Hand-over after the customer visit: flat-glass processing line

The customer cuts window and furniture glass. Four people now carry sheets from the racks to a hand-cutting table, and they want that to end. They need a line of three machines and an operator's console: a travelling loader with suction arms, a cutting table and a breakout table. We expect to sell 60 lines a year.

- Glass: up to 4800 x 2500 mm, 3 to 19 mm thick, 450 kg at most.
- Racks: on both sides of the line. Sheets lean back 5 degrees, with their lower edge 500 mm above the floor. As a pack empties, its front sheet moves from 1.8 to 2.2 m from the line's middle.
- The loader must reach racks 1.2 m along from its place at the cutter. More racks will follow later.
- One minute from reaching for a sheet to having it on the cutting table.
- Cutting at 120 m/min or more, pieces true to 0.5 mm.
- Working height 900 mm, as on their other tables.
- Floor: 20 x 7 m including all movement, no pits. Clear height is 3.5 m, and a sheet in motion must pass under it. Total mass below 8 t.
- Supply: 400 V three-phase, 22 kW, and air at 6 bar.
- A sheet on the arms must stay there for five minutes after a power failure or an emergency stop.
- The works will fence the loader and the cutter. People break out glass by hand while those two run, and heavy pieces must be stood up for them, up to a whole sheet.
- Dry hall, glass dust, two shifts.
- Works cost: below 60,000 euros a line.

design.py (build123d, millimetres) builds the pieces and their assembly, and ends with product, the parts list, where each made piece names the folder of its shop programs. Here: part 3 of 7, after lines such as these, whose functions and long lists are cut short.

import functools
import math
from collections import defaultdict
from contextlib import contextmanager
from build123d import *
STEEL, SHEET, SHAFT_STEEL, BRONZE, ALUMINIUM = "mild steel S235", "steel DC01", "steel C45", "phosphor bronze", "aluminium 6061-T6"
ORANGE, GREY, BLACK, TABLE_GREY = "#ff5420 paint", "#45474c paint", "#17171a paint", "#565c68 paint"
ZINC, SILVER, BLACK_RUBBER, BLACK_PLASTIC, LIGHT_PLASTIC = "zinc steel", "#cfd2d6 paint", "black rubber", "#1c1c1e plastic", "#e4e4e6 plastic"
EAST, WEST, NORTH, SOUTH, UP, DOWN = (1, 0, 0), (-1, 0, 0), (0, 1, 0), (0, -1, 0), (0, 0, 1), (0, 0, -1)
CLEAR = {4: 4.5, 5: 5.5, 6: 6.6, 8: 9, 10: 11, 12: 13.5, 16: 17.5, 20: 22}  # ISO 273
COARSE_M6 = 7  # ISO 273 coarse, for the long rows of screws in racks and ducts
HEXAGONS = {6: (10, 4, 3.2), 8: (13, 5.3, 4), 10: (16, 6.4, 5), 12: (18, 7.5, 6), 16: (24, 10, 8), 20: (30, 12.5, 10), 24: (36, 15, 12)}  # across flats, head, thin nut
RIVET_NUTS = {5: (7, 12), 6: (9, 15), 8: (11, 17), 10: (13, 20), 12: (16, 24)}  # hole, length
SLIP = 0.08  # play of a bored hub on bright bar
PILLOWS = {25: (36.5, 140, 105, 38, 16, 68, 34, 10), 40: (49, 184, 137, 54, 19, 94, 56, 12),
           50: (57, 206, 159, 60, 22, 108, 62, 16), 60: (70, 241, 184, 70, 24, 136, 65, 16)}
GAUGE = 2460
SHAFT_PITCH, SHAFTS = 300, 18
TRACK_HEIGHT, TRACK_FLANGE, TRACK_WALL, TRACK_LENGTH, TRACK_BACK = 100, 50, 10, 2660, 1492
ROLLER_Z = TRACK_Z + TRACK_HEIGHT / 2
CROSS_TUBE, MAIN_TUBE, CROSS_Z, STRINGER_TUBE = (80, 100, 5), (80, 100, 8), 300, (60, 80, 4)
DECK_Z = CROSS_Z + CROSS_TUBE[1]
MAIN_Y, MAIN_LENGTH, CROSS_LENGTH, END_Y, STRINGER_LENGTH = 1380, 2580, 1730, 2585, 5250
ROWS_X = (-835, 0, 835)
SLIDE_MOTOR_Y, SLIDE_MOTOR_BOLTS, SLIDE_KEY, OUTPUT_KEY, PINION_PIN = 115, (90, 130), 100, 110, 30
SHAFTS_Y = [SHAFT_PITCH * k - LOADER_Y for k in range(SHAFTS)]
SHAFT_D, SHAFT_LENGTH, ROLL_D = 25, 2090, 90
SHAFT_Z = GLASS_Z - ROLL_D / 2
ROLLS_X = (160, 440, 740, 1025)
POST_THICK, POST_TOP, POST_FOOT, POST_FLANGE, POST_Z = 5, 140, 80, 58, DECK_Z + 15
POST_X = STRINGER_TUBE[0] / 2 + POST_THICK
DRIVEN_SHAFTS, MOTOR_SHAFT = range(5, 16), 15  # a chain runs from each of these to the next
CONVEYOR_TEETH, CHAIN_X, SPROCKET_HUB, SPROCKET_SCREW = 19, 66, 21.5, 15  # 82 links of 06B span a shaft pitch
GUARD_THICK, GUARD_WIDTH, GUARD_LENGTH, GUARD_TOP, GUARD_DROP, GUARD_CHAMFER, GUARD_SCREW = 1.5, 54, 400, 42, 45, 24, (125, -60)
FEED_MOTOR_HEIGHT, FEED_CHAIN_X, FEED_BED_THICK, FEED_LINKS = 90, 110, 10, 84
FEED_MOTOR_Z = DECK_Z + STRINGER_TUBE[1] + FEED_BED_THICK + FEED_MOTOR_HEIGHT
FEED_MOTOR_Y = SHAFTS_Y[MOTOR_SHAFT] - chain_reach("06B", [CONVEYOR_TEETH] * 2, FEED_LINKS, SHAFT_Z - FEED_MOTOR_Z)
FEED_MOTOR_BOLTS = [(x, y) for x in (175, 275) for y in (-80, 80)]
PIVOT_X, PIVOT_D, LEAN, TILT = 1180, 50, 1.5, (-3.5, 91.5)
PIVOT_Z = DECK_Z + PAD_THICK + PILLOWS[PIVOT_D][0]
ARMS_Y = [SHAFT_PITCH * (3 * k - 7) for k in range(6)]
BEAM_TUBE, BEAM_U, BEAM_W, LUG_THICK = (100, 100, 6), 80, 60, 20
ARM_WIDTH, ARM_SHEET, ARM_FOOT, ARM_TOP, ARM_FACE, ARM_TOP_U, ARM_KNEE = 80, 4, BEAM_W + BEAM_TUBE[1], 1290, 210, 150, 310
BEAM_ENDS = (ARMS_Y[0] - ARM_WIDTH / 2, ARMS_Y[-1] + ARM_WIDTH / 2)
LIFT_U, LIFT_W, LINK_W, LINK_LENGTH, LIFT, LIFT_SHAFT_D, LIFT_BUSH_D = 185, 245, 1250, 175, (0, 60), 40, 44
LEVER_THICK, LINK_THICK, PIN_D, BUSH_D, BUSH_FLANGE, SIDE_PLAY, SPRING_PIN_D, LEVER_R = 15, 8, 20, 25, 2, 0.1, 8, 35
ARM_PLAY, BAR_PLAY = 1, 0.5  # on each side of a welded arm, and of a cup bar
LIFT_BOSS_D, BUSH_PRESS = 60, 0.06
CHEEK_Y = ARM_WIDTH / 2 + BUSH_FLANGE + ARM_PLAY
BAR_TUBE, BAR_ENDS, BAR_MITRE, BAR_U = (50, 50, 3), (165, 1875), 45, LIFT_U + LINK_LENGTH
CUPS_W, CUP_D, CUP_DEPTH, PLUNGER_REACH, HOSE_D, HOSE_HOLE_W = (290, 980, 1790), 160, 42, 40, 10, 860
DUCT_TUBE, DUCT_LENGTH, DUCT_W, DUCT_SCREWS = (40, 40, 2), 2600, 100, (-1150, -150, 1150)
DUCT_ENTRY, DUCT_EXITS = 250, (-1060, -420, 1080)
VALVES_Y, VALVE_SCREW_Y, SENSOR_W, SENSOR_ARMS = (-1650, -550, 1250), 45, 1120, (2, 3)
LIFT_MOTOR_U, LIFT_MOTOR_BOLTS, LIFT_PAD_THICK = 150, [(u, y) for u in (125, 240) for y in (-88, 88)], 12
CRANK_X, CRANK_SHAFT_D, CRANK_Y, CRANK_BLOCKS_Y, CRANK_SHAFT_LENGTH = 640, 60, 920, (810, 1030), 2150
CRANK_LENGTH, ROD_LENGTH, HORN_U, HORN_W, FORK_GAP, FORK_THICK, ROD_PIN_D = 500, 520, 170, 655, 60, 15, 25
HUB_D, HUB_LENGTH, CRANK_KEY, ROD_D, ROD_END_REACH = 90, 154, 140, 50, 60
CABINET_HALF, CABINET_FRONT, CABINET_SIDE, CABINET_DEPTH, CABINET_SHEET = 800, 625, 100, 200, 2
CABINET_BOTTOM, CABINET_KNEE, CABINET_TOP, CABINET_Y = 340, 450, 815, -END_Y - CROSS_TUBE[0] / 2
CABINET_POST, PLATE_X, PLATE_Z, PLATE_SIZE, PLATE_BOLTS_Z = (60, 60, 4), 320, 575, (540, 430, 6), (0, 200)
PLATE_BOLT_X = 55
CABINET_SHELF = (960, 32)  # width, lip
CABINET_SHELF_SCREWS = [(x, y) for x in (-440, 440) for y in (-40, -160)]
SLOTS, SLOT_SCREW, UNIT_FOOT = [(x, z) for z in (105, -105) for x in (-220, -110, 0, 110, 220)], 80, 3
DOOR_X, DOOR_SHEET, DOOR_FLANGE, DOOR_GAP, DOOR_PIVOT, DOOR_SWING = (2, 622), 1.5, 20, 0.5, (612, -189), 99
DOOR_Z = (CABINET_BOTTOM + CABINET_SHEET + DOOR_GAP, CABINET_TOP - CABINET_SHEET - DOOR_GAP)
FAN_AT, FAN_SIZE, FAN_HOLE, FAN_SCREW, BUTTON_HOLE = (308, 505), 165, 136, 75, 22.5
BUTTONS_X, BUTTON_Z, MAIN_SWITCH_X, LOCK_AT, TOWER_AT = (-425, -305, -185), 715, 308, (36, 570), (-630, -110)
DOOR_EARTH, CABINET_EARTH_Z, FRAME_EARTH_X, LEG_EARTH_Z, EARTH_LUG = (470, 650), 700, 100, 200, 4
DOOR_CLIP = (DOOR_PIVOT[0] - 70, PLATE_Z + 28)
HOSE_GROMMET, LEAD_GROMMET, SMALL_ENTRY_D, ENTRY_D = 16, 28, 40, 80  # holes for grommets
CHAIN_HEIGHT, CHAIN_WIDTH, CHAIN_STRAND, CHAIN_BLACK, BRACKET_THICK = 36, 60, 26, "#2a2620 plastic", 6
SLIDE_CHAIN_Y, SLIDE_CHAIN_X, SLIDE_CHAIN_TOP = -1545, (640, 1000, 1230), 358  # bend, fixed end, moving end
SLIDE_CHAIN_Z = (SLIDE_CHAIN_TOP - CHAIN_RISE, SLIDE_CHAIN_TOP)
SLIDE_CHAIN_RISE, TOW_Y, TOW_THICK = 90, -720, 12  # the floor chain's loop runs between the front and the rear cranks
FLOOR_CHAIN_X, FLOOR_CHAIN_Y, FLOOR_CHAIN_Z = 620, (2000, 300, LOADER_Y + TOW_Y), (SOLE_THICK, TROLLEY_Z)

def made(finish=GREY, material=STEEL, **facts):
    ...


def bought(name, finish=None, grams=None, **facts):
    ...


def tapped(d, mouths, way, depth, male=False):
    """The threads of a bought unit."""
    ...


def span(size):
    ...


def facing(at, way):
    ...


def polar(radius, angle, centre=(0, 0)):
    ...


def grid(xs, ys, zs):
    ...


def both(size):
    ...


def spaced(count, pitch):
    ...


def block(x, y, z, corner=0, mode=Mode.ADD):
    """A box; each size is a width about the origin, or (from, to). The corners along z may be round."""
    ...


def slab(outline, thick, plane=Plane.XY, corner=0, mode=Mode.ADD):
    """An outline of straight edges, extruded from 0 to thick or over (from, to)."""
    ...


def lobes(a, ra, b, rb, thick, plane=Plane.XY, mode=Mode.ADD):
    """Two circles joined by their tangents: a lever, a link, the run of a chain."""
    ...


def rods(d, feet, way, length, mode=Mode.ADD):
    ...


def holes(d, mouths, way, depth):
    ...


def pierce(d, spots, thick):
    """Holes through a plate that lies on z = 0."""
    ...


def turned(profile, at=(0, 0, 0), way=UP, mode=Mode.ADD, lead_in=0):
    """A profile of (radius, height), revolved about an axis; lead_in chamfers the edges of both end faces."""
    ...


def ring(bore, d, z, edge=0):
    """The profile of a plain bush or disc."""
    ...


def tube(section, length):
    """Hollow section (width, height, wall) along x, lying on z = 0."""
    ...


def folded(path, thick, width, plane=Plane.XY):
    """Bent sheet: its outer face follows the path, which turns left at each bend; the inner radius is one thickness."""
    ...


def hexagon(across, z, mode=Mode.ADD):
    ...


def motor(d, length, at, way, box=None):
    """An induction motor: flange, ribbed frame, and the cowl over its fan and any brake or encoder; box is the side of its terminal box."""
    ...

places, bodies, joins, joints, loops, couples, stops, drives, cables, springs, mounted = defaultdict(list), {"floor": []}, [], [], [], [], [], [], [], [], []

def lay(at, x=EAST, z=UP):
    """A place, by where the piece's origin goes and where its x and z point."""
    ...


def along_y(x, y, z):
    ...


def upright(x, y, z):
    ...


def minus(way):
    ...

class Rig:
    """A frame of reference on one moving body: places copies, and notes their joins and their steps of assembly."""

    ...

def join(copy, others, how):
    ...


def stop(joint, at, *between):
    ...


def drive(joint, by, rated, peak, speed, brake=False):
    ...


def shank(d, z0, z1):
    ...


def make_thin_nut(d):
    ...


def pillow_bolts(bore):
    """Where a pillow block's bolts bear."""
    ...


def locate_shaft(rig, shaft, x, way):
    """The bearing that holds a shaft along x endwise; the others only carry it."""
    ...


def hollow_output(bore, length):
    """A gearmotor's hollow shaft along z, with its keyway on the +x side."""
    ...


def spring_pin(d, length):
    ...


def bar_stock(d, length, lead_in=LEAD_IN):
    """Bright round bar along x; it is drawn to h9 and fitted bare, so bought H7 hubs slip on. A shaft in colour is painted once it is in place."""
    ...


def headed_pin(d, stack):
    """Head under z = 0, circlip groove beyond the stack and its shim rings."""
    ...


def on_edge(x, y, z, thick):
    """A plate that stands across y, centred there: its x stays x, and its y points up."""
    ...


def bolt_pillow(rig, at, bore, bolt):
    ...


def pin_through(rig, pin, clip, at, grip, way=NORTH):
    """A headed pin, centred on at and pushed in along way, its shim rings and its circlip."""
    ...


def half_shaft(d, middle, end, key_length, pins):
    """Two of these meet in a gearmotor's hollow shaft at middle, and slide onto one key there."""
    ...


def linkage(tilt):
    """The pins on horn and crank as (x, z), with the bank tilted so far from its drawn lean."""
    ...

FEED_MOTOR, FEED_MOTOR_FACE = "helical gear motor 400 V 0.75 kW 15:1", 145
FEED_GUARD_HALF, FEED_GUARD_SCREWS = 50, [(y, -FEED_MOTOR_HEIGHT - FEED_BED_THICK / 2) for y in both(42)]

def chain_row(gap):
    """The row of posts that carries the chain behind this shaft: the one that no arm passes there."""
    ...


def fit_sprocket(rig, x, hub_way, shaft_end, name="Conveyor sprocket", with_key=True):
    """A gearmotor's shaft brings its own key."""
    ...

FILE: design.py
def build_conveyor(carriage):
    sprockets = {}
    for k, y in enumerate(SHAFTS_Y):
        line = carriage.on(at=Pos(0, y, SHAFT_Z))
        shaft = line.on(f"shaft {k + 1}")
        parts = [(x, "block") for x in ROWS_X] + [(x, "wheel") for reach in ROLLS_X for x in both(reach)]
        parts += [(chain_row(gap) + math.copysign(CHAIN_X, chain_row(gap)), gap) for gap in (k - 1, k) if gap in DRIVEN_SHAFTS]
        parts += [(FEED_CHAIN_X, "motor")] * (k == MOTOR_SHAFT)
        with line.group(f"shaft {k + 1}"):
            bar = shaft.put("Conveyor shaft" if k in DRIVEN_SHAFTS or k - 1 in DRIVEN_SHAFTS else "Idler shaft", lay((0, 0, 0), EAST, DOWN))
            for x, what in sorted(parts, key=lambda part: abs(part[0])):
                end = WEST if x < 0 else EAST
                if what == "block" and not x:
                    locate_shaft(line, shaft, x, end)
                elif what == "block":
                    line.put("Small pillow block", along_y(x, 0, 0), end, SHAFT_LENGTH / 2 + 30 - abs(x))
                elif what == "wheel":
                    shaft.put("Conveyor wheel", facing((x, 0, 0), EAST).location, end, SHAFT_LENGTH / 2 + 30 - abs(x), clamp=bar)
                else:
                    sprockets[k, what] = fit_sprocket(shaft, x, end if what == "motor" else minus(end), end[0] * SHAFT_LENGTH / 2)
        seats = [(x, dy, z) for x in ROWS_X for dy, _, z in pillow_bolts(SHAFT_D)]
        line.screws("Bolt M10x35", seats)
        for x in ROWS_X:
            nuts = [facing((x, dy, -PILLOWS[SHAFT_D][0] - POST_THICK), DOWN).location for dy, _, _ in pillow_bolts(SHAFT_D)]
            line.put_all("Lock nut M10", nuts, [(0, 0, -20), (40 if x < 0 else -40, 0, 0), (0, 0, 250)])
        line.joint("conveyor" if k == MOTOR_SHAFT else f"shaft {k + 1}", "hinge", shaft, (0, 0, 0), WEST)
    name = lambda k: "conveyor" if k == MOTOR_SHAFT else f"shaft {k + 1}"
    for gap in DRIVEN_SHAFTS:
        row = chain_row(gap)
        out = WEST if row < 0 else EAST
        chain = carriage.put("Conveyor chain", lay((row + out[0] * CHAIN_X, SHAFTS_Y[gap], SHAFT_Z), NORTH, EAST), "wound")
        follower, leader = (gap, gap + 1) if gap < MOTOR_SHAFT else (gap + 1, gap)
        couples.append({"follows": name(follower), "drive": name(leader), "between": [sprockets[follower, gap], sprockets[leader, gap]], "belt": chain})
        guard = carriage.on(at=lay((row + out[0] * POST_X, SHAFTS_Y[gap] + SHAFT_PITCH / 2, SHAFT_Z), (0, out[0], 0), out))
        with guard.group(f"guard {gap + 1}", NORTH):
            band = guard.put("Guard band")
            guard.put("Guard inner wall", way=DOWN, weld=band)
            guard.put("Guard outer wall", (0, 0, GUARD_WIDTH - GUARD_THICK), weld=band)
        guard.screws("Button screw M5x8", grid(both(GUARD_SCREW[0]), [GUARD_SCREW[1]], [GUARD_THICK]))
    bed = carriage.on(at=Pos(0, FEED_MOTOR_Y, FEED_MOTOR_Z))
    output = bed.on("feed motor")
    with bed.group("feed gearmotor", EAST, 150):
        gearmotor = bed.step([bed.place("Feed gearmotor"), output.place("Feed output", lay((FEED_MOTOR_FACE, 0, 0), DOWN, WEST))])
        pinion = fit_sprocket(output, FEED_CHAIN_X, EAST, FEED_MOTOR_FACE - 50, with_key=False)
    bed.screws("Bolt M10x25", [(x, y, 14 - FEED_MOTOR_HEIGHT) for x, y in FEED_MOTOR_BOLTS])
    chain = bed.put("Feed chain", lay((FEED_CHAIN_X, 0, 0), (0, SHAFTS_Y[MOTOR_SHAFT] - FEED_MOTOR_Y, SHAFT_Z - FEED_MOTOR_Z), EAST), "wound")
    guard = bed.on(at=lay((FEED_MOTOR_FACE - GUARD_WIDTH, 0, 0), NORTH, EAST))
    with guard.group("feed guard", NORTH, 450):
        band = guard.put("Feed guard band")
        guard.put("Feed guard wall", way=DOWN, weld=band)
        guard.put("Feed guard back", (0, 0, GUARD_WIDTH - GUARD_THICK), weld=band)
    guard.screws("Button screw M5x8", [(*at, GUARD_WIDTH - GUARD_THICK) for at in FEED_GUARD_SCREWS], DOWN)
    bed.joint("feed motor", "hinge", output, (FEED_MOTOR_FACE, 0, 0), WEST)
    couples.append({"follows": "feed motor", "drive": "conveyor", "between": [pinion, sprockets[MOTOR_SHAFT, "motor"]], "belt": chain})
    drive("conveyor", gearmotor, 65, 110, 560)


# ================================================================ banks
@made(ORANGE)
def make_bank_beam():
    """Along x; its +y face looks toward the deck."""
    half, wall = BEAM_TUBE[0] / 2, BEAM_TUBE[2]
    with BuildPart() as beam:
        tube(BEAM_TUBE, BEAM_ENDS)
        holes(6, grid(DUCT_SCREWS, [half], [DUCT_W - BEAM_W]), SOUTH, wall)
        holes(6, grid([y + dy for y in VALVES_Y for dy in both(VALVE_SCREW_Y)], [0], [BEAM_TUBE[1]]), DOWN, wall)
        holes(SMALL_ENTRY_D, grid([*ARMS_Y, *VALVES_Y], [0], [BEAM_TUBE[1]]), DOWN, wall)  # the hoses run inside the beam
    return beam.part


@made(ORANGE)
def make_beam_cap():
    with BuildPart() as cap:
        block(BEAM_TUBE[0] - 4, BEAM_TUBE[1] - 4, (0, ARM_SHEET), corner=7)
    return cap.part


@made(ORANGE)
def make_arm_side():
    outer, lug = BEAM_U + BEAM_TUBE[0], LIFT_U + 50
    with BuildPart() as side:
        slab([(BEAM_U, ARM_FOOT), (outer, ARM_FOOT), (outer, ARM_FOOT - 40), (outer + 6, ARM_FOOT - 40), (lug, LIFT_W - 30), (lug, LIFT_W + 30), (ARM_FACE, ARM_KNEE), (ARM_FACE, ARM_TOP), (ARM_TOP_U, ARM_TOP)], ARM_SHEET)
        pierce(LIFT_BOSS_D + 0.2, [(LIFT_U, LIFT_W)], ARM_SHEET)
        pierce(BUSH_D, [(LIFT_U, LINK_W)], ARM_SHEET)
    return side.part


@made(ORANGE)
def make_lift_boss():
    """Welded through both sides of an arm; the six of a bank are bored to H7 in one line after welding."""
    with BuildPart() as boss:
        turned(ring(LIFT_BUSH_D, LIFT_BOSS_D, ARM_WIDTH), way=EAST)
    return boss.part


ARM_BACK = Vector(ARM_TOP_U - BEAM_U, 0, ARM_TOP - ARM_FOOT)
ARM_INSIDE, ARM_HOSE_U = ARM_WIDTH - 2 * ARM_SHEET, ARM_TOP_U + 14


@made(ORANGE)
def make_arm_back():
    with BuildPart() as back:
        block((0.5, round(ARM_BACK.length) - 1), ARM_INSIDE, (0, ARM_SHEET))
    return back.part


@made(ORANGE)
def make_arm_face():
    with BuildPart() as face:
        block((ARM_KNEE, ARM_TOP), ARM_INSIDE, (0, ARM_SHEET))
        pierce(LEAD_GROMMET, [(HOSE_HOLE_W, 0)], ARM_SHEET)
    return face.part


@made("#8d8884 paint")
def make_arm_cap():
    with BuildPart() as cap:
        block((ARM_TOP_U + 1, ARM_FACE - 1), ARM_WIDTH - 2, (0, ARM_SHEET), corner=3)
        pierce(HOSE_GROMMET, [(ARM_HOSE_U, 0)], ARM_SHEET)
    return cap.part


@made(ORANGE)
def make_pivot_lug():
    with BuildPart() as lug:
        slab([(-45, -20), (-20, -45), (25, -45), (BEAM_U + 90, BEAM_W - 10), (BEAM_U + 90, BEAM_W), (BEAM_U, BEAM_W), (BEAM_U, ARM_FOOT - 10), (BEAM_U - 10, ARM_FOOT - 10), (-45, 20)], LUG_THICK)
        pierce(PIVOT_D + 0.5, [(0, 0)], LUG_THICK)
    return lug.part


@made(ORANGE)
def make_pivot_stub():
    """Its head is welded to the back of the lug."""
    r, end = (PIVOT_D - 0.02) / 2, LUG_THICK + PILLOWS[PIVOT_D][6] + 4
    with BuildPart() as stub:
        turned([(0, -8), (r + 5, -8), (r + 5, 0), (r, 0), (r, end), (0, end)], lead_in=1)
    return stub.part


@made(ORANGE)
def make_tilt_horn():
    with BuildPart() as horn:
        lobes((BEAM_U + 68, ARM_FOOT + 20), 68, (HORN_U, HORN_W), 55, FORK_THICK)
        block((0, 300), (0, ARM_FOOT), (0, FORK_THICK), mode=Mode.SUBTRACT)
        block((LIFT_U - 28, 300), (LIFT_W - 28, LIFT_W + 28), (0, FORK_THICK), corner=20, mode=Mode.SUBTRACT)
        pierce(ROD_PIN_D, [(HORN_U, HORN_W)], FORK_THICK)
    return horn.part


@made(ORANGE)
def make_lift_motor_pad():
    with BuildPart() as pad:
        block((BEAM_U + 15, 260), 210, (0, LIFT_PAD_THICK), corner=5)
        pierce(10, LIFT_MOTOR_BOLTS, LIFT_PAD_THICK)
    return pad.part


LIFT_MOTOR = "hollow-shaft helical-worm brake gear motor 400 V 1.1 kW 200:1 with absolute encoder and end switches"


@bought(LIFT_MOTOR, SILVER, 36000)
def make_lift_gearmotor():
    foot = ARM_FOOT + LIFT_PAD_THICK
    with BuildPart() as unit:
        block((110, 258), 204, (foot, foot + 14), corner=6)
        slab([(110, foot + 10), (258, foot + 10), (258, 300), (215, 345), (110, 345)], span(109.8), Plane.XZ, corner=8)
        turned([(0, 345), (42, 345), (42, 400), (58, 420), (58, 500), (0, 500)], (LIFT_MOTOR_U, 0, 0))
        motor(135, 350, (LIFT_MOTOR_U, 0, 500), UP, EAST)
        holes(LIFT_SHAFT_D + 16.1, [(LIFT_U, -60, LIFT_W)], NORTH, 120)
        holes(CLEAR[10], [(u, y, foot) for u, y in LIFT_MOTOR_BOLTS], UP, 14)
    return unit.part


@bought(LIFT_MOTOR, "steel")
def make_lift_output():
    return hollow_output(LIFT_SHAFT_D, 110)


LEVER_BORE = LIFT_SHAFT_D + SLIP
LEVERS_Y = [y + dy for y in ARMS_Y for dy in both(CHEEK_Y + LEVER_THICK / 2)]


@made(ORANGE, SHAFT_STEEL)
def make_short_lift_shaft():
    return half_shaft(LIFT_SHAFT_D, 0, LEVERS_Y[0] - 15, OUTPUT_KEY, [y for y in LEVERS_Y if y < 0])


@made(ORANGE, SHAFT_STEEL)
def make_long_lift_shaft():
    return half_shaft(LIFT_SHAFT_D, 0, LEVERS_Y[-1] + 15, OUTPUT_KEY, [y for y in LEVERS_Y if y > 0])


@made(ORANGE)
def make_lift_lever():
    with BuildPart() as lever:
        lobes((0, 0), LEVER_R, (LINK_LENGTH, 0), 20, LEVER_THICK)
        pierce(LEVER_BORE, [(0, 0)], LEVER_THICK)
        pierce(PIN_D, [(LINK_LENGTH, 0)], LEVER_THICK)
        holes(SPRING_PIN_D, [(0, 40, LEVER_THICK / 2)], SOUTH, 80)
    return lever.part


@bought("spring pin ISO 8752 8x70", "blackened steel")
def make_spring_pin():
    return spring_pin(SPRING_PIN_D, 2 * LEVER_R)


@made(ORANGE)
def make_idle_link():
    with BuildPart() as link:
        lobes((0, 0), 20, (LINK_LENGTH, 0), 20, LINK_THICK)
        pierce(PIN_D, [(0, 0), (LINK_LENGTH, 0)], LINK_THICK)
    return link.part


def flanged_bush(bore, d, length, flange):
    """The flange stands on z = 0, and the body reaches down into its seat."""
    with BuildPart() as bush:
        turned([(bore / 2, -length), (d / 2, -length), (d / 2, 0), (d / 2 + 5, 0), (d / 2 + 5, flange), (bore / 2, flange)], lead_in=0.5)
    return bush.part


@bought("flanged wrapped bronze bush ISO 3547, 40 x 44 x 26", "bronze", material=BRONZE)
def make_lift_bush():
    return flanged_bush(LIFT_SHAFT_D + 0.12, LIFT_BUSH_D + BUSH_PRESS, 24, BUSH_FLANGE)


@made("bronze", BRONZE)
def make_arm_bush():
    return flanged_bush(PIN_D + 0.1, BUSH_D + BUSH_PRESS, 10, BUSH_FLANGE)


@made("bronze", BRONZE)
def make_bar_bush():
    return flanged_bush(PIN_D + 0.1, BUSH_D + BUSH_PRESS, 10, CHEEK_Y - BAR_PLAY - BAR_TUBE[0] / 2)


LINK_GRIP, LEVER_GRIP, FORK_GRIP = 2 * (CHEEK_Y + LINK_THICK), 2 * (CHEEK_Y + LEVER_THICK), FORK_GAP + 2 * FORK_THICK


@made(ZINC, SHAFT_STEEL)
def make_link_pin():
    return headed_pin(PIN_D, LINK_GRIP)


@made(ZINC, SHAFT_STEEL)
def make_lever_pin():
    return headed_pin(PIN_D, LEVER_GRIP)


@made(ZINC, SHAFT_STEEL)
def make_rod_pin():
    return headed_pin(ROD_PIN_D, FORK_GRIP)


@made(BLACK)
def make_cup_bar():
    """Along x, with the cups on its +z face; both ends are mitred on the side toward the deck."""
    half, (low, high) = BAR_TUBE[0] / 2, BAR_ENDS
    with BuildPart() as bar:
        tube(BAR_TUBE, (low - half, high + half))
        for end, way in ((low, -1), (high, 1)):
            slab([(end - way * half, 0), (end + way * half, 0), (end + way * half, 2 * half)], span(2 * half), Plane.XZ, mode=Mode.SUBTRACT)
        holes(BUSH_D, grid([LIFT_W, LINK_W], [-half], [half]), NORTH, 2 * half)
        pierce(CLEAR[16], grid(CUPS_W, [0], [0]), 2 * half)
        holes(RIVET_NUTS[5][0], grid([SENSOR_W - 15, SENSOR_W + 15], [0], [2 * half]), DOWN, BAR_TUBE[2])
    return bar.part


@made("#77756a paint")
def make_bar_cap():
    with BuildPart() as cap:
        block(68, BAR_TUBE[0] - 2, (0, 2), corner=4)
    return cap.part


@bought("flat suction cup 160, nitrile on an aluminium plate, M12", "#38383c rubber", 420, threads=tapped(12, [(0, 0, 0)], UP, 14))
def make_suction_cup():
    r = CUP_D / 2
    with BuildPart() as cup:
        turned([(6, 0), (20, 0), (22, 6), (r - 20, 10), (r - 12, 18), (r - 1, CUP_DEPTH - 5), (r, CUP_DEPTH), (r - 4, CUP_DEPTH), (r - 22, CUP_DEPTH - 12), (4, CUP_DEPTH - 12), (4, 14), (6, 14)])
    return cup.part


PLUNGER_TAIL = BAR_TUBE[1] + 11


@bought("spring plunger for suction cups, M16, 20 stroke", "#a8a078 paint", 260,
        threads=tapped(16, [(0, 0, 0)], DOWN, PLUNGER_TAIL, True) + tapped(12, [(0, 0, PLUNGER_REACH)], UP, 12, True) + tapped(10, [(0, 0, -PLUNGER_TAIL)], UP, 9))
def make_cup_plunger():
    with BuildPart() as plunger:
        turned([(5, -PLUNGER_TAIL), (8, -PLUNGER_TAIL), (8, 0), (14, 0), (14, 8), (10, 8), (10, PLUNGER_REACH - 5), (14, PLUNGER_REACH - 5), (14, PLUNGER_REACH),
                (6, PLUNGER_REACH), (6, PLUNGER_REACH + 12), (3, PLUNGER_REACH + 12), (3, 9 - PLUNGER_TAIL), (5, 9 - PLUNGER_TAIL)])
    return plunger.part


@bought("swivel elbow M10 for hose 10, with shut-off valve", "nickel", 40, threads=tapped(10, [(0, 0, 0)], DOWN, 8, True))
def make_hose_elbow():
    with BuildPart() as elbow:
        turned([(0, -8), (5, -8), (5, 0), (9, 0), (9, 18), (0, 18)])
        rods(15, [(0, 0, 10)], EAST, 24)
        holes(6, [(0, 0, -8)], UP, 20)
        holes(6, [(0, 0, 10)], EAST, 24)
    return elbow.part


@bought("limit switch 24 V with sprung roller lever, 50 of travel, glass sensor", "#d8c020 plastic", 120)
def make_glass_sensor():
    """The lever folds down to the case, 20 below the glass when cups and plungers are pressed home."""
    roller = (45, PLUNGER_REACH + CUP_DEPTH - 12)
    with BuildPart() as switch:
        block(44, 30, (0, 30), corner=3)
        rods(10, [(0, 15, 20)], NORTH, 2)
        lobes((0, 20), 7, roller, 5, (-20, -17), Plane.XZ)
        rods(20, [(roller[0], 17, roller[1])], SOUTH, 10)
        pierce(CLEAR[5], grid(both(15), [0], [0]), 30)
    return switch.part


@made(BLACK)
def make_cable_duct():
    with BuildPart() as duct:
        tube(DUCT_TUBE, DUCT_LENGTH)
        pierce(COARSE_M6, grid(DUCT_SCREWS, [0], [0]), DUCT_TUBE[2])
        holes(15, grid(DUCT_SCREWS, [0], [DUCT_TUBE[1]]), DOWN, DUCT_TUBE[2])  # the screws pass through, and bear on the floor
        holes(LEAD_GROMMET, grid([DUCT_ENTRY, *DUCT_EXITS], [-DUCT_TUBE[0] / 2], [DUCT_TUBE[1] / 2]), NORTH, DUCT_TUBE[2])
    return duct.part

@bought("bistable vacuum valve 3/2 with blow-off and vacuum switch, 24 V 8 W", BLACK_PLASTIC, 650)
def make_vacuum_valve():
    with BuildPart() as valve:
        block(50, 2 * VALVE_SCREW_Y + 16, (0, 6), corner=4)
        block(50, 64, (6, 42), corner=4)
        block(32, 36, (42, 78), corner=5)
        pierce(CLEAR[6], grid([0], both(VALVE_SCREW_Y), [0]), 6)
    return valve.part


@made(ORANGE, threads=[thread for way in (EAST, WEST) for thread in tapped(24, [(way[0] * (ROD_END_REACH - ROD_LENGTH / 2), 0, 0)], way, 45)])
def make_tilt_rod():
    end = ROD_LENGTH / 2 - ROD_END_REACH
    with BuildPart() as rod:
        bar_stock(ROD_D, 2 * end, lead_in=0)
        for way in (EAST, WEST):
            blind_thread(24, [Vector(way) * -end], way, 45)
    return rod.part


@bought("rod end SA 25 (ISO 12240-4), M24x2, with spacers", ORANGE, 700, threads=tapped(24, [(30, 0, 0)], EAST, 64, True))
def make_rod_end():
    with BuildPart() as eye:
        turned([(0, -29.8), (17, -29.8), (17, -10), (32, -10), (32, 10), (17, 10), (17, 29.8), (0, 29.8)])
        rods(24, [(26, 0, 0)], EAST, 68)
        holes(ROD_PIN_D, [(0, 0, -30)], UP, 60)
    return eye.part


@bought("thin nut ISO 8675, fine thread M24x2", ZINC, threads=tapped(24, [(0, 0, 0)], UP, HEXAGONS[24][2]))
def make_fine_nut_m24():
    return make_thin_nut(24)


def weld_bank(bank):
    """Gives each arm's boss and sides, which take its bushes."""
    middle, top, arms, seats = BEAM_U + BEAM_TUBE[0] / 2, ARM_FOOT, {}, []
    beam = bank.put("Bank beam", along_y(middle, 0, BEAM_W))
    for y, way in zip(BEAM_ENDS, (SOUTH, NORTH)):
        bank.put("Beam cap", lay((middle, y, BEAM_W + BEAM_TUBE[1] / 2), EAST, way), way, weld=beam)
    for y in ARMS_Y:
        with bank.group(f"{bank.body} arm {y}"):
            face = bank.put("Arm face", upright(ARM_FACE - ARM_SHEET, y, 0))
            sides = [bank.put("Arm side", on_edge(0, y + way[1] * (ARM_WIDTH - ARM_SHEET) / 2, 0, ARM_SHEET), way, weld=face) for way in (SOUTH, NORTH)]
            bank.put("Arm back", lay((BEAM_U, y, top), ARM_BACK, (ARM_BACK.Z, 0, -ARM_BACK.X)), WEST, weld=sides)
            cap = bank.put("Arm cap", (0, y, ARM_TOP), weld=sides)
            boss = bank.put("Lift boss", along_y(LIFT_U, y, LIFT_W), NORTH, weld=sides)
        join(beam, sides, "weld")
        arms[y] = face, cap
        seats.append((boss, sides))
    for y in both(CRANK_Y):
        bank.put_all("Tilt horn", [on_edge(0, y + dy, 0, FORK_THICK) for dy in both((FORK_GAP + FORK_THICK) / 2)], weld=beam)
    bank.put("Lift motor pad", (0, 0, top), weld=beam)
    for way in (SOUTH, NORTH):
        back = way[1] * (MAIN_Y - PILLOWS[PIVOT_D][6] / 2 - SIDE_PLAY - LUG_THICK)
        lug = bank.put("Pivot lug", on_edge(0, back + way[1] * LUG_THICK / 2, 0, LUG_THICK), (-1, 0, -1), weld=beam)
        bank.put("Pivot stub", facing((0, back, 0), way).location, minus(way), 120, weld=lug)
    for y, (face, cap) in arms.items():
        bank.put("Small grommet", (middle, y, top), [(0, 0, 15), (200, 0, 0)], press=beam)
        bank.grommets("Lead grommet", [(ARM_FACE, y, HOSE_HOLE_W)], EAST, face)
        bank.grommets("Hose grommet", [(ARM_HOSE_U, y, ARM_TOP + ARM_SHEET)], UP, cap)
    return seats


def hang_bar(bank, lift, side, k, boss, walls):
    """One cup bar on its two idle links and two levers."""
    y, half = ARMS_Y[k], BAR_TUBE[0] / 2
    bar, link = bank.on(f"{side} bar {k + 1}", Pos(0, y)), bank.on(f"{side} link {k + 1}", Pos(0, y))
    for way, wall in zip((SOUTH, NORTH), walls):
        bank.put("Lift bush", facing((LIFT_U, y + way[1] * ARM_WIDTH / 2, LIFT_W), way).location, way, 30, press=boss)
        bank.put("Arm bush", facing((LIFT_U, y + way[1] * ARM_WIDTH / 2, LINK_W), way).location, way, 30, press=wall)
    for way in (SOUTH, NORTH):
        link.put("Idle link", on_edge(LIFT_U, way[1] * (CHEEK_Y + LINK_THICK / 2), LINK_W, LINK_THICK), EAST)
    pin_through(link, "Link pin", "Link circlip", (LIFT_U, 0, LINK_W), LINK_GRIP)
    with bar.group(bar.body, EAST):
        profile = bar.put("Cup bar", upright(BAR_U - half, 0, 0))
        bar.put("Bar cap", lay((BAR_U, 0, BAR_ENDS[1]), (1, 0, 1), (-1, 0, 1)), weld=profile)
        for way in (SOUTH, NORTH):
            bar.put_all("Bar bush", [facing((BAR_U, way[1] * half, w), way).location for w in (LIFT_W, LINK_W)], way, 30, press=profile)
        bar.screws("Cup plunger", grid([BAR_U + half], [0], CUPS_W), EAST)
        bar.screws("Thin nut M16", grid([BAR_U - half], [0], CUPS_W), WEST)
        bar.screws("Suction cup", grid([BAR_U + half + PLUNGER_REACH], [0], CUPS_W), EAST)
        bar.put_all("Hose elbow", [lay((BAR_U + half - PLUNGER_TAIL, 0, w), UP if w == CUPS_W[0] else DOWN, WEST) for w in CUPS_W], WEST)
        if k in SENSOR_ARMS:
            bar.rivet_nuts(5, grid([BAR_U + half], [0], [SENSOR_W - 15, SENSOR_W + 15]), EAST, profile)
            bar.put("Glass sensor", upright(BAR_U + half, 0, SENSOR_W), EAST)
            bar.screws("Cap screw M5x40", grid([BAR_U + half + 30], [0], [SENSOR_W - 15, SENSOR_W + 15]), EAST)
    pin_through(link, "Link pin", "Link circlip", (BAR_U, 0, LINK_W), LINK_GRIP)
    levers = [lift.put("Lift lever", on_edge(LIFT_U, at, LIFT_W, LEVER_THICK), EAST) for at in LEVERS_Y[2 * k:2 * k + 2]]
    pin_through(lift, "Lever pin", "Link circlip", (BAR_U, y, LIFT_W), LEVER_GRIP)
    lift.joint(bar.body, "hinge", bar, (BAR_U, y, LIFT_W), SOUTH)
    bank.joint(link.body, "hinge", link, (LIFT_U, y, LINK_W), SOUTH)
    link.loop(bar, (BAR_U, 0, LINK_W), SOUTH)
    return levers


def build_bank(half, side):
    bank = half.on(f"{side} bank", Pos(PIVOT_X, 0, PIVOT_Z) * Rot(0, LEAN, 0))
    lift = bank.on(f"{side} lift")
    blocks = [Pos(PIVOT_X, y, PIVOT_Z) for y in both(MAIN_Y)]
    half.joint(f"{side} tilt", "hinge", bank, (PIVOT_X, 0, PIVOT_Z), SOUTH)
    bank.joint(f"{side} lift", "hinge", lift, (LIFT_U, 0, LIFT_W), SOUTH, LIFT)
    with half.group(f"{side} bank"):
        seats = weld_bank(bank)
        gearmotor = bank.step([bank.place("Lift gearmotor"), lift.place("Lift output", lay((LIFT_U, 0, LIFT_W), UP, NORTH))])
        lift.put("Output key", along_y(LIFT_U, 0, LIFT_W), NORTH, 130)
        bank.screws("Bolt M10x25", [(u, y, ARM_FOOT + LIFT_PAD_THICK + 14) for u, y in LIFT_MOTOR_BOLTS])
        levers = [lever for k, seat in enumerate(seats) for lever in hang_bar(bank, lift, side, k, *seat)]
        shafts = [lift.put(name, along_y(LIFT_U, 0, LIFT_W), way, 2600) for name, way in (("Short lift shaft", SOUTH), ("Long lift shaft", NORTH))]
        for y, lever in zip(LEVERS_Y, levers):
            lift.put("Spring pin", (LIFT_U, y, LIFT_W), UP, 90, press=[shafts[y > 0], lever])
        duct = bank.put("Cable duct", lay((BEAM_U, 0, DUCT_W), NORTH, WEST), WEST)
        bank.grommets("Lead grommet", grid([BEAM_U - DUCT_TUBE[1] / 2], [DUCT_ENTRY, *DUCT_EXITS], [DUCT_W + DUCT_TUBE[0] / 2]), UP, duct)
        bank.put_all("Cap screw M6x10", [facing((BEAM_U - DUCT_TUBE[2], y, DUCT_W), WEST).location for y in DUCT_SCREWS], WEST, 60)
        bank.put_all("Vacuum valve", grid([BEAM_U + BEAM_TUBE[0] / 2], VALVES_Y, [ARM_FOOT]))
        bank.screws("Cap screw M6x12", grid([BEAM_U + BEAM_TUBE[0] / 2], [y + dy for y in VALVES_Y for dy in both(VALVE_SCREW_Y)], [ARM_FOOT + 6]))
        for at, way in zip(blocks, (SOUTH, NORTH)):
            half.put("Pivot pillow block", at, way, 100)
    for at in blocks:
        bolt_pillow(half, at, PIVOT_D, "Bolt M16x40")
    drive(f"{side} lift", gearmotor, 1050, 1500, 42, brake=True)
    (horn_x, horn_z), (pin_x, pin_z), _ = linkage(0)
    for k, y in enumerate(both(CRANK_Y), 1):
        rod = half.on(f"{side} rod {k}", lay(((horn_x + pin_x) / 2, y, (horn_z + pin_z) / 2), (horn_x - pin_x, 0, horn_z - pin_z), SOUTH))
        with rod.group(rod.body, NORTH):
            rod.put("Tilt rod")
            for way in (EAST, WEST):
                with rod.group(f"{rod.body} end {way[0]:+}", way, 80):
                    rod.put("Rod end", lay(Vector(way) * ROD_LENGTH / 2, minus(way)))
                    rod.screws("Fine nut M24", [Vector(way) * (ROD_LENGTH / 2 - ROD_END_REACH + HEXAGONS[24][2])], minus(way))
        crank = half.on(f"{side} crank")
        pin_through(crank, "Rod pin", "Rod circlip", (pin_x, y, pin_z), FORK_GRIP)
        pin_through(bank, "Rod pin", "Rod circlip", (HORN_U, y, HORN_W), FORK_GRIP)
        crank.joint(rod.body, "hinge", rod, (pin_x, y, pin_z), SOUTH)
        rod.loop(bank, (ROD_LENGTH / 2, 0, 0), UP)
    return bank


# ================================================================ cabinet and electrics
def bare_plate(outline, thick, corner=0, spots=()):
    """A flat cut plate; spots are (diameter, centres)."""
    with BuildPart() as plate:
        slab(outline, thick, corner=corner)
        for d, centres in spots:
            pierce(d, centres, thick)
    return plate.part


def oblong(x, y):
    (x0, x1), (y0, y1) = span(x), span(y)
    return [(x0, y0), (x1, y0), (x1, y1), (x0, y1)]


def mirrored(half):
    return [*half, *((-x, y) for x, y in reversed(half))]


PLATE_BOLTS = [(x, PLATE_Z + z) for x in both(PLATE_X + PLATE_BOLT_X) for z in PLATE_BOLTS_Z]
DOOR_PIVOTS = [(x, DOOR_PIVOT[1]) for x in both(DOOR_PIVOT[0])]
CABINET_FACET = Vector(CABINET_HALF - CABINET_FRONT, CABINET_DEPTH - CABINET_SIDE)
CABINET_SLOPE = Vector(CABINET_HALF - CABINET_FRONT, 0, CABINET_KNEE - CABINET_BOTTOM)
CABINET_CEILING = CABINET_TOP - CABINET_SHEET
CABINET_ENTRY_Z = 535


@made()
def make_cabinet_post():
    with BuildPart() as post:
        tube(CABINET_POST, (DECK_Z, PLATE_Z + PLATE_SIZE[1] / 2 + 10))
        holes(RIVET_NUTS[10][0], [(PLATE_Z + z, 0, 0) for z in PLATE_BOLTS_Z], UP, CABINET_POST[2])
    return post.part


@made(BLACK, SHEET)
def make_cabinet_back():
    outline = mirrored([(CABINET_FRONT, CABINET_BOTTOM), (CABINET_HALF, CABINET_KNEE), (CABINET_HALF, CABINET_CEILING)])
    return bare_plate(outline, CABINET_SHEET, spots=[(CLEAR[10], PLATE_BOLTS), (ENTRY_D, [(0, CABINET_ENTRY_Z)])])


@made(BLACK, SHEET)
def make_cabinet_top():
    outline = mirrored([(CABINET_FRONT, -CABINET_DEPTH), (CABINET_HALF, -CABINET_SIDE), (CABINET_HALF, 0)])
    return bare_plate(outline, CABINET_SHEET, spots=[(6, DOOR_PIVOTS), (BUTTON_HOLE, [TOWER_AT])])


@made(BLACK, SHEET)
def make_cabinet_floor():
    return bare_plate(oblong(2 * CABINET_FRONT, (-CABINET_DEPTH, -CABINET_SHEET)), CABINET_SHEET, spots=[(6, DOOR_PIVOTS), (RIVET_NUTS[5][0], CABINET_SHELF_SCREWS)])


@made(BLACK, SHEET)
def make_cabinet_side():
    return bare_plate(oblong((CABINET_SHEET, CABINET_SIDE - 2), (CABINET_KNEE, CABINET_CEILING)), CABINET_SHEET)


@made(BLACK, SHEET)
def make_cabinet_facet():
    end = round(CABINET_FACET.length) - 1.5
    return bare_plate([(0, CABINET_BOTTOM + 3), (end, CABINET_KNEE + 2), (end, CABINET_CEILING), (0, CABINET_CEILING)], CABINET_SHEET)


@made(BLACK, SHEET)
def make_cabinet_slope():
    end = round(CABINET_SLOPE.length) - 4
    return bare_plate([(2, CABINET_SHEET), (end, CABINET_SHEET), (end, CABINET_SIDE - 1), (2, CABINET_DEPTH - 4)], CABINET_SHEET)


def grommet(d):
    """Its rim lies on z = 0, and its neck is squeezed into the hole."""
    with BuildPart() as collar:
        turned([(d / 2 - 3, -6), (d / 2 - 1, -6), (0.51 * d, -4), (0.51 * d, 0), (d / 2 + 5, 0), (d / 2 + 5, 3), (d / 2 - 3, 3)])
    return collar.part


@bought("cable grommet 80", BLACK_RUBBER, material="rubber EPDM")
def make_large_grommet():
    return grommet(ENTRY_D)


@bought("cable grommet 40", BLACK_RUBBER, material="rubber EPDM")
def make_small_grommet():
    return grommet(SMALL_ENTRY_D)


@bought("cable grommet 28", BLACK_RUBBER, material="rubber EPDM")
def make_lead_grommet():
    return grommet(LEAD_GROMMET)


@bought("hose grommet 16", BLACK_RUBBER, material="rubber EPDM")
def make_hose_grommet():
    return grommet(HOSE_GROMMET)


@made(BLACK)
def make_door_post():
    return bare_plate(oblong(40, (CABINET_BOTTOM + CABINET_SHEET, CABINET_CEILING)), 4)


def door(side, buttons):
    """In the cabinet's own frame; flanges at top and bottom carry the pivots."""
    front, (low, high) = -CABINET_DEPTH, DOOR_Z
    with BuildPart() as leaf:
        folded([(front + DOOR_FLANGE, high), (front, high), (front, low), (front + DOOR_FLANGE, low)], DOOR_SHEET, tuple(sorted(side * x for x in DOOR_X)), Plane.YZ)
        holes(6.3, [(side * DOOR_PIVOT[0], DOOR_PIVOT[1], low)], UP, high - low)
        block((side * FAN_AT[0] - FAN_HOLE / 2, side * FAN_AT[0] + FAN_HOLE / 2), (front, front + 5), (FAN_AT[1] - FAN_HOLE / 2, FAN_AT[1] + FAN_HOLE / 2), mode=Mode.SUBTRACT)
        holes(CLEAR[5], [(side * FAN_AT[0] + k, front, FAN_AT[1] + k) for k in both(FAN_SCREW)], NORTH, DOOR_SHEET)
        holes(BUTTON_HOLE, [(x, front, z) for x, z in buttons], NORTH, DOOR_SHEET)
    return leaf.part


@made(ORANGE, SHEET)
def make_left_door():
    return door(-1, [(x, BUTTON_Z) for x in BUTTONS_X])


@made(ORANGE, SHEET)
def make_right_door():
    return door(1, [(MAIN_SWITCH_X, BUTTON_Z), LOCK_AT])


@made(ORANGE, SHEET)
def make_door_strip():
    """Behind the left door's edge: the right door shuts on it."""
    return bare_plate(oblong((-22, 12), (DOOR_Z[0] + 20, DOOR_Z[1] - 20)), DOOR_SHEET)


@bought("harness clip 50 x 26, self-adhesive", LIGHT_PLASTIC, material="PA66")
def make_harness_clip():
    """It holds a door's leads before their loop at the hinge."""
    with BuildPart() as clip:
        block(24, 64, (0, 2), corner=3)
        block(12, 56, (2, 30))
        block(12, 52, (2, 28), mode=Mode.SUBTRACT)
    return clip.part


@bought("grooved hinge pin 6x12 with head", ZINC)
def make_door_pin():
    with BuildPart() as pin:
        turned([*shank(6.04, -12, 0), (5, 0), (5, 2), (0, 2)])
    return pin.part


@bought("filter fan 24 V 6 W, 165 square, with plug", LIGHT_PLASTIC, 520, threads=tapped(5, [(k, k, 0) for k in both(FAN_SCREW)], UP, 8))
def make_filter_fan():
    with BuildPart() as fan:
        block(FAN_SIZE, FAN_SIZE, (0, 12), corner=6)
        block(FAN_HOLE - 1, FAN_HOLE - 1, (-50, 0), corner=4)
        holes(120, [(0, 0, 6)], DOWN, 56)
        for y in spaced(7, 18):
            slab([(y - 5, 12), (y - 1, 12), (y + 7, 5), (y + 3, 5)], span(132), Plane.YZ, mode=Mode.SUBTRACT)
        pierce(5, [(k, k) for k in both(FAN_SCREW)], 8)
    return fan.part


def panel_stem():
    """IEC 60947-5-1, 22 mm: the neck behind a panel's face."""
    turned([(0, -36), (9, -36), (9, -16), (11, -16), (11, 0), (0, 0)])


PANEL_THREAD = tapped(22, [(0, 0, 0)], DOWN, 16, True)


@bought("fixing ring M22 for panel units", BLACK_PLASTIC, 6, threads=tapped(22, [(0, 0, 0)], UP, 6))
def make_panel_nut():
    with BuildPart() as nut:
        hexagon(27, (0, 6))
        pierce(22, [(0, 0)], 6)
    return nut.part


@bought("lit push button 22 mm, 24 V 3 A", "#7fd88a plastic", 40, threads=PANEL_THREAD)
def make_push_button():
    with BuildPart() as button:
        panel_stem()
        turned([(0, 0), (15, 0), (15, 8), (11, 8), (11, 13), (0, 13)])
    return button.part


@bought("emergency stop button 22 mm, two channels, 24 V 3 A", "#d81e1e plastic", 70, threads=PANEL_THREAD)
def make_stop_button():
    with BuildPart() as button:
        panel_stem()
        turned([(0, 0), (15, 0), (15, 8), (10, 8), (10, 18), (20, 18), (20, 26), (13, 32), (0, 32)])
    return button.part


@bought("main switch, three poles, 400 V 40 A, central fixing", "#f2b81c plastic", 220, threads=PANEL_THREAD)
def make_main_switch():
    with BuildPart() as switch:
        panel_stem()
        slab([polar(42, 90 * k) for k in range(4)], 8, corner=5)
        rods(48, [(0, 0, 8)], UP, 12)
        block(10, 46, (20, 34), corner=3)
    return switch.part


@bought("cable gland M22x1.5 for cables of 10 to 14", BLACK_PLASTIC, 20, threads=PANEL_THREAD)
def make_cable_gland():
    with BuildPart() as gland:
        turned([(7, -16), (11, -16), (11, 0), (13, 0), (13, 20), (9, 26), (7, 26)])
        hexagon(27, (0, 6))
        pierce(14, [(0, 0)], 6)
    return gland.part


DOOR_LOCK, LOCK_REACH, LOCK_SQUARE = "quarter-turn cabinet lock", DOOR_FLANGE + 4.2, 8


@bought(DOOR_LOCK, "blackened steel", 60, threads=PANEL_THREAD)
def make_lock_case():
    with BuildPart() as case:
        block(28, 70, (0, 5), corner=12)
        rods(22, [(0, 0, 0)], DOWN, 16)
        holes(12.1, [(0, 0, 5)], DOWN, 21)
    return case.part


@bought(DOOR_LOCK, "chrome", 30, threads=tapped(6, [(0, 0, -LOCK_REACH - 2.8)], UP, 12))
def make_lock_barrel():
    with BuildPart() as barrel:
        turned([(3, -LOCK_REACH), (8, -LOCK_REACH), (8, -16), (6, -16), (6, 5), (9, 5), (9, 10), (0, 10), (0, 10 - LOCK_REACH), (3, 10 - LOCK_REACH)])
        block(5, 17, (10, 20), corner=2)
        block(LOCK_SQUARE, LOCK_SQUARE, (-LOCK_REACH - 2.8, -LOCK_REACH))
        holes(6, [(0, 0, -LOCK_REACH)], DOWN, 3)
    return barrel.part


@made(ZINC)
def make_lock_cam():
    with BuildPart() as cam:
        lobes((0, 0), 10, (-18, 0), 7, 3)
        block(LOCK_SQUARE + 0.3, LOCK_SQUARE + 0.3, (0, 3), mode=Mode.SUBTRACT)
    return cam.part


TOWER_POLE, TOWER_TIER = 115, 40


@bought("signal tower base with pole and buzzer, 24 V", LIGHT_PLASTIC, 180, threads=PANEL_THREAD + tapped(12, [(0, 0, TOWER_POLE)], DOWN, 8))
def make_tower_base():
    with BuildPart() as base:
        panel_stem()
        turned([(0, 0), (28, 0), (28, 8), (10, 16), (10, 70), (20, 76), (20, TOWER_POLE), (6, TOWER_POLE), (6, TOWER_POLE - 8), (0, TOWER_POLE - 8)])
    return base.part


def tower_tier():
    with BuildPart() as tier:
        turned([(0, -7), (6, -7), (6, 0), (20, 0), (20, TOWER_TIER), (6, TOWER_TIER), (6, TOWER_TIER - 8), (0, TOWER_TIER - 8)])
    return tier.part


TIER_THREADS = tapped(12, [(0, 0, 0)], DOWN, 7, True) + tapped(12, [(0, 0, TOWER_TIER)], DOWN, 8)


@bought("signal tower LED element, green, 24 V 1 W", "#2cc48a plastic", 45, threads=TIER_THREADS)
def make_green_lamp():
    return tower_tier()


@bought("signal tower LED element, amber, 24 V 1 W", "#f4b428 plastic", 45, threads=TIER_THREADS)
def make_amber_lamp():
    return tower_tier()


@bought("signal tower LED element, red, 24 V 1 W", "#ee3c4c plastic", 45, threads=TIER_THREADS)
def make_red_lamp():
    return tower_tier()


@made(ZINC)
def make_mounting_plate():
    width, height, thick = PLATE_SIZE
    screws = [(x, z + dz) for x, z in SLOTS for dz in both(SLOT_SCREW)]
    return bare_plate(oblong(width, height), thick, 5, [(5, screws), (CLEAR[10], grid(both(PLATE_BOLT_X), PLATE_BOLTS_Z, [0]))])


# width, height, depth, terminals in a row, cooling fins
SWITCHGEAR = {"Inverter": (85, 140, 130, 5, 6), "Servo drive": (70, 140, 150, 4, 5), "Controller": (100, 110, 80, 10, 0), "Computer": (100, 140, 170, 4, 7),
              "Power supply": (65, 125, 115, 3, 0), "Safety relay": (45, 100, 110, 4, 0), "Contactor": (55, 85, 95, 4, 0), "Motor starter": (45, 135, 95, 3, 0),
              "Breaker": (72, 85, 75, 4, 0), "Brake relays": (100, 90, 60, 6, 0), "Terminals": (100, 70, 50, 12, 0)}
CABINET_GEAR = {-1: ["Inverter"] * 5 + ["Terminals", "Brake relays", "Contactor", "Motor starter", "Terminals"],
                1: ["Inverter", "Inverter", None, "Controller", None, "Terminals", "Safety relay", "Breaker", "Breaker", "Power supply"]}
CONSOLE_GEAR = {-1: ["Servo drive", "Servo drive", "Servo drive", "Inverter", "Computer", "Terminals", "Breaker", "Contactor", "Safety relay", "Power supply"],
                1: ["Controller", None, "Motor starter", "Motor starter", "Breaker", "Safety relay", None, None, "Contactor"]}


def panel_unit(name):
    """A unit of the switchgear on its mounting foot, with terminals above and below."""
    width, height, depth, terminals, fins = SWITCHGEAR[name]
    with BuildPart() as unit:
        block(width, 2 * SLOT_SCREW + 16, (0, UNIT_FOOT), corner=3)
        block(width, height, (UNIT_FOOT, depth - 20), corner=3)
        block(width - 4, height - 44, (depth - 20, depth), corner=3)
        holes(6, grid(spaced(terminals, (width - 8) / terminals), both(height / 2 - 11), [depth - 20]), DOWN, 8)
        for x in spaced(fins, 12):
            block((x - 3, x + 3), height, (10, 45), mode=Mode.SUBTRACT)
        pierce(CLEAR[5], grid([0], both(SLOT_SCREW), [0]), UNIT_FOOT)
    return unit.part


@bought("frequency inverter 400 V 2.2 kW 5.5 A with brake resistor and safe torque off", BLACK_PLASTIC, 1500)
def make_inverter():
    return panel_unit("Inverter")


@bought("servo drive 400 V 1.5 kW, 12 A peak, with brake resistor, safe stop 1, safe torque off and brake output", BLACK_PLASTIC, 1600)
def make_servo_drive():
    return panel_unit("Servo drive")


@bought("PLC with 32 inputs, 24 outputs and 6 encoder inputs, 24 V 12 W", "#5c6470 plastic", 700)
def make_controller():
    return panel_unit("Controller")


@bought("industrial PC with four-axis motion card, 24 V 40 W", "#5c6470 plastic", 2200)
def make_computer():
    return panel_unit("Computer")


@bought("power supply 400 V to 24 V 10 A", SILVER, 1000)
def make_power_supply():
    return panel_unit("Power supply")


@bought("safety relay, two channels, 24 V, with instant contacts and contacts delayed by 0.6 s", "#f2c81c plastic", 250)
def make_safety_relay():
    return panel_unit("Safety relay")


@bought("contactor 400 V 32 A, coil 24 V", "#8a8e94 plastic", 480)
def make_contactor():
    return panel_unit("Contactor")


@bought("motor starter 400 V 6.3 A with overload trip, coil 24 V", "#8a8e94 plastic", 620)
def make_motor_starter():
    return panel_unit("Motor starter")


@bought("circuit breaker bank, three poles and neutral, 400 V 25 A", LIGHT_PLASTIC, 520)
def make_breaker():
    return panel_unit("Breaker")


@bought("relay board with six brake rectifiers, 24 V", "#2a6e46 plastic", 380)
def make_brake_relays():
    return panel_unit("Brake relays")


@bought("terminal strip 4 mm2, twelve ways with earth bar", "#9a9c9e plastic", 260)
def make_terminals():
    return panel_unit("Terminals")


def fit_switchgear(rig, bolts_x, units):
    """A mounting plate on z = 0 of the rig, and its units slot by slot."""
    thick = PLATE_SIZE[2]
    rig.put("Mounting plate")
    rig.screws("Cap screw M10x25", grid(bolts_x, PLATE_BOLTS_Z, [thick]))
    used = [(name, slot) for name, slot in zip(units, SLOTS) if name]
    rig.step([rig.place(name, (x, y, thick)) for name, (x, y) in used], UP, 250)
    rig.screws("Cap screw M5x8", [(x, y + dy, thick + UNIT_FOOT) for _, (x, y) in used for dy in both(SLOT_SCREW)])


def fit_panel_unit(rig, name, at, thick, *way_out):
    """way_out: the nut's moves from under the unit to the open, where it sits in a case."""
    rig.put(name, (*at, 0), UP, 45)
    nut = rig.place("Panel nut", facing((*at, -thick), DOWN).location)
    Rig(rig.body).step([nut], [rig.way((0, 0, -45)), *way_out])


@made()
def make_cabinet_shelf():
    """It stiffens the cabinet's floor; its lip shows under the doors."""
    front = 8 - CABINET_DEPTH
    with BuildPart() as shelf:
        folded([(-POST_THICK, CABINET_BOTTOM), (front, CABINET_BOTTOM), (front, CABINET_BOTTOM - CABINET_SHELF[1])], POST_THICK, CABINET_SHELF[0], Plane.YZ)
        holes(CLEAR[5], [(*at, CABINET_BOTTOM) for at in CABINET_SHELF_SCREWS], DOWN, POST_THICK)
    return shelf.part


def weld_cabinet_posts(carriage, beam):
    carriage.put_all("Cabinet post", [lay((x, CABINET_Y, 0), UP, NORTH) for x in both(PLATE_X + PLATE_BOLT_X)], weld=beam)
    carriage.earth((FRAME_EARTH_X, -END_Y, DECK_Z), UP, beam)
    carriage.rivet_nuts(10, [(x, CABINET_Y, z) for x, z in PLATE_BOLTS], SOUTH, "Cabinet post")


def fan_opening(at, thick):
    """Through a sheet on z = 0."""
    block((at[0] - FAN_HOLE / 2, at[0] + FAN_HOLE / 2), (at[1] - FAN_HOLE / 2, at[1] + FAN_HOLE / 2), (0, thick), mode=Mode.SUBTRACT)
    pierce(CLEAR[5], [(at[0] + k, at[1] + k) for k in both(FAN_SCREW)], thick)


def fit_fan(face, at, thick):
    """Of each pair, one blows in and one out."""
    face.put("Filter fan", (*at, 0), UP, 70)
    face.screws("Cap screw M5x8", [(at[0] + k, at[1] + k, -thick) for k in both(FAN_SCREW)], DOWN)


def hang_door(cabinet, side, name):
    body = cabinet.on(name.lower())
    face = body.on(at=lay((0, -CABINET_DEPTH, 0), EAST, SOUTH))
    hooked = {"way": [(-12, 0, 0), (0, -150, 0)], "swing": ((-DOOR_X[0], -CABINET_DEPTH, 0), 3)}  # the left door's strip goes behind the right one
    with body.group(body.body, **(hooked if side < 0 else {"way": SOUTH})):
        leaf = body.put(name)
        face.earth((side * DOOR_EARTH[0], DOOR_EARTH[1], -DOOR_SHEET), DOWN, leaf)
        face.put("Harness clip", lay((side * DOOR_CLIP[0], DOOR_CLIP[1], -DOOR_SHEET), EAST, DOWN), DOWN, 50, glue=leaf)
        if side < 0:
            face.put("Door strip", (0, 0, -2 * DOOR_SHEET), DOWN, weld=leaf)
            for x, button in zip(BUTTONS_X, ("Push button", "Stop button", "Push button")):
                fit_panel_unit(face, button, (x, BUTTON_Z), DOOR_SHEET)
        else:
            fit_panel_unit(face, "Main switch", (MAIN_SWITCH_X, BUTTON_Z), DOOR_SHEET)
            lock = face.on("door lock", Pos(*LOCK_AT))
            face.step([face.place("Lock case", (*LOCK_AT, 0)), lock.place("Lock barrel")], UP, 45)
            face.screws("Panel nut", [(*LOCK_AT, -DOOR_SHEET)], DOWN)
            face.joint("door lock", "hinge", lock, (*LOCK_AT, 0), UP, (0, 90))
        fit_fan(face, (side * FAN_AT[0], FAN_AT[1]), DOOR_SHEET)
    if side > 0:
        seat, round_post = (0, 0, -LOCK_REACH - 3), [(0, 0, -12), (-72, 0, 0), (0, 0, 150)]
        lock.put("Lock cam", seat, round_post)
        lock.put("Button screw M6x10", facing(seat, DOWN).location, round_post)
    return body, leaf


def build_cabinet(carriage):
    cabinet = carriage.on(at=Pos(0, CABINET_Y))
    t, facets = CABINET_SHEET, {}
    with cabinet.group("cabinet", SOUTH):
        back = cabinet.put("Cabinet back", lay((0, 0, 0), EAST, SOUTH))
        cabinet.earth((0, -t, CABINET_EARTH_Z), SOUTH, back)
        top = cabinet.put("Cabinet top", (0, 0, CABINET_CEILING), weld=back)
        floor = cabinet.put("Cabinet floor", (0, 0, CABINET_BOTTOM), DOWN, weld=back)
        for side in (-1, 1):
            flip = side > 0
            along = Vector(side * CABINET_SLOPE.X, 0, CABINET_SLOPE.Z)
            cabinet.put("Cabinet slope", lay((side * CABINET_FRONT, 0, CABINET_BOTTOM), along, along.cross(Vector(SOUTH))) * Pos(0, 0, -t * flip), SOUTH, weld=back)
            cabinet.put("Cabinet side", lay((side * CABINET_HALF + t * (not flip), 0, 0), SOUTH, WEST), (side, 0, 0), weld=[back, top])
            along = Vector(side * CABINET_FACET.X, CABINET_FACET.Y)
            facets[side] = cabinet.put("Cabinet facet", lay((side * CABINET_FRONT, -CABINET_DEPTH, 0), along, along.cross(Vector(UP))) * Pos(0, 0, -t * flip), (side, -1, 0), weld=top)
        post = cabinet.put("Door post", lay((0, DOOR_FLANGE - CABINET_DEPTH + 4, 0), EAST, SOUTH), SOUTH, weld=[top, floor])
        cabinet.grommets("Large grommet", [(0, 0, CABINET_ENTRY_Z)], NORTH, back)
        cabinet.rivet_nuts(5, [(*at, CABINET_BOTTOM) for at in CABINET_SHELF_SCREWS], DOWN, floor)
        cabinet.put("Cabinet shelf", way=DOWN)
        cabinet.screws("Cap screw M5x16", [(*at, CABINET_BOTTOM - POST_THICK) for at in CABINET_SHELF_SCREWS], DOWN)
        roof = cabinet.on(at=Pos(0, 0, CABINET_TOP))
        fit_panel_unit(roof, "Tower base", TOWER_AT, t, (100, 0, 0), (0, -200, 0))
        for k, lamp in enumerate(("Green lamp", "Amber lamp", "Red lamp")):
            roof.screws(lamp, [(*TOWER_AT, TOWER_POLE + k * TOWER_TIER)])
    for side, units in CABINET_GEAR.items():
        fit_switchgear(cabinet.on(at=lay((side * PLATE_X, -t, PLATE_Z), EAST, SOUTH)), [side * PLATE_BOLT_X], units)
    for side, name in ((1, "Right door"), (-1, "Left door")):
        body, leaf = hang_door(cabinet, side, name)
        pivot = (side * DOOR_PIVOT[0], DOOR_PIVOT[1])
        for z, way, plate in ((CABINET_TOP, UP, top), (CABINET_BOTTOM, DOWN, floor)):
            cabinet.put("Door pin", facing((*pivot, z), way).location, way, 15, press=plate)
        first = {"door lock": 90} if side > 0 else {"door lock": 90, "right door": 90}
        cabinet.joint(body.body, "hinge", body, (*pivot, PLATE_Z), (0, 0, side), (0, DOOR_SWING), after=first, holds_by="hand")
        stop(body.body, 0, leaf, post)
        stop(body.body, DOOR_SWING, leaf, facets[side])


# ================================================================ energy chains
@bought("end connector with strain relief for energy chain 28 x 52", BLACK_PLASTIC, 60)
def make_chain_end():
    """The chain leaves toward -x."""
    with BuildPart() as end:
        block(50, CHAIN_WIDTH, (0, CHAIN_HEIGHT), corner=3)
        block(50, CHAIN_WIDTH - 6, (4, CHAIN_HEIGHT), mode=Mode.SUBTRACT)
        pierce(CLEAR[6], [(0, 0)], 4)
    return end.part


@made()
def make_chain_tray():
    return bare_plate(oblong((150, SLIDE_CHAIN_X[1] + 20), (SLIDE_CHAIN_Y - 40, -TRACK_BACK + 4)), 6, 5, [(6, [(SLIDE_CHAIN_X[1] - 30, SLIDE_CHAIN_Y)])])


@made()
def make_tray_hanger():
    return bare_plate(oblong(60, (SLIDE_CHAIN_Z[0], ROLLER_Z)), 6)


@made()
def make_chain_arm():
    """Its web is welded to a main beam, at y = 0; the chain's end lies on top, at z = 0."""
    reach = SLIDE_CHAIN_Y + MAIN_Y + CROSS_TUBE[0] / 2
    with BuildPart() as arm:
        folded([(0, DECK_Z - 35 - SLIDE_CHAIN_Z[1] - SLIDE_CHAIN_RISE), (0, 0), (reach - 35, 0)], BRACKET_THICK, 60, Plane.YZ)
        holes(6, [(0, reach, 0)], DOWN, BRACKET_THICK)
    return arm.part


@made(BLACK)
def make_chain_anchor():
    return bare_plate(oblong(140, 80), FLOOR_CHAIN_Z[0], 5, [(6, [(0, 0)]), (CLEAR[10], [(x, 0) for x in both(52)])])


@made()
def make_chain_tow():
    """Welded under the right side member; the floor chain's end lies on its tip."""
    return bare_plate(oblong((-40, GAUGE / 2 - FLOOR_CHAIN_X + 25), 70), TOW_THICK, 5, [(6, [(0, 0)])])
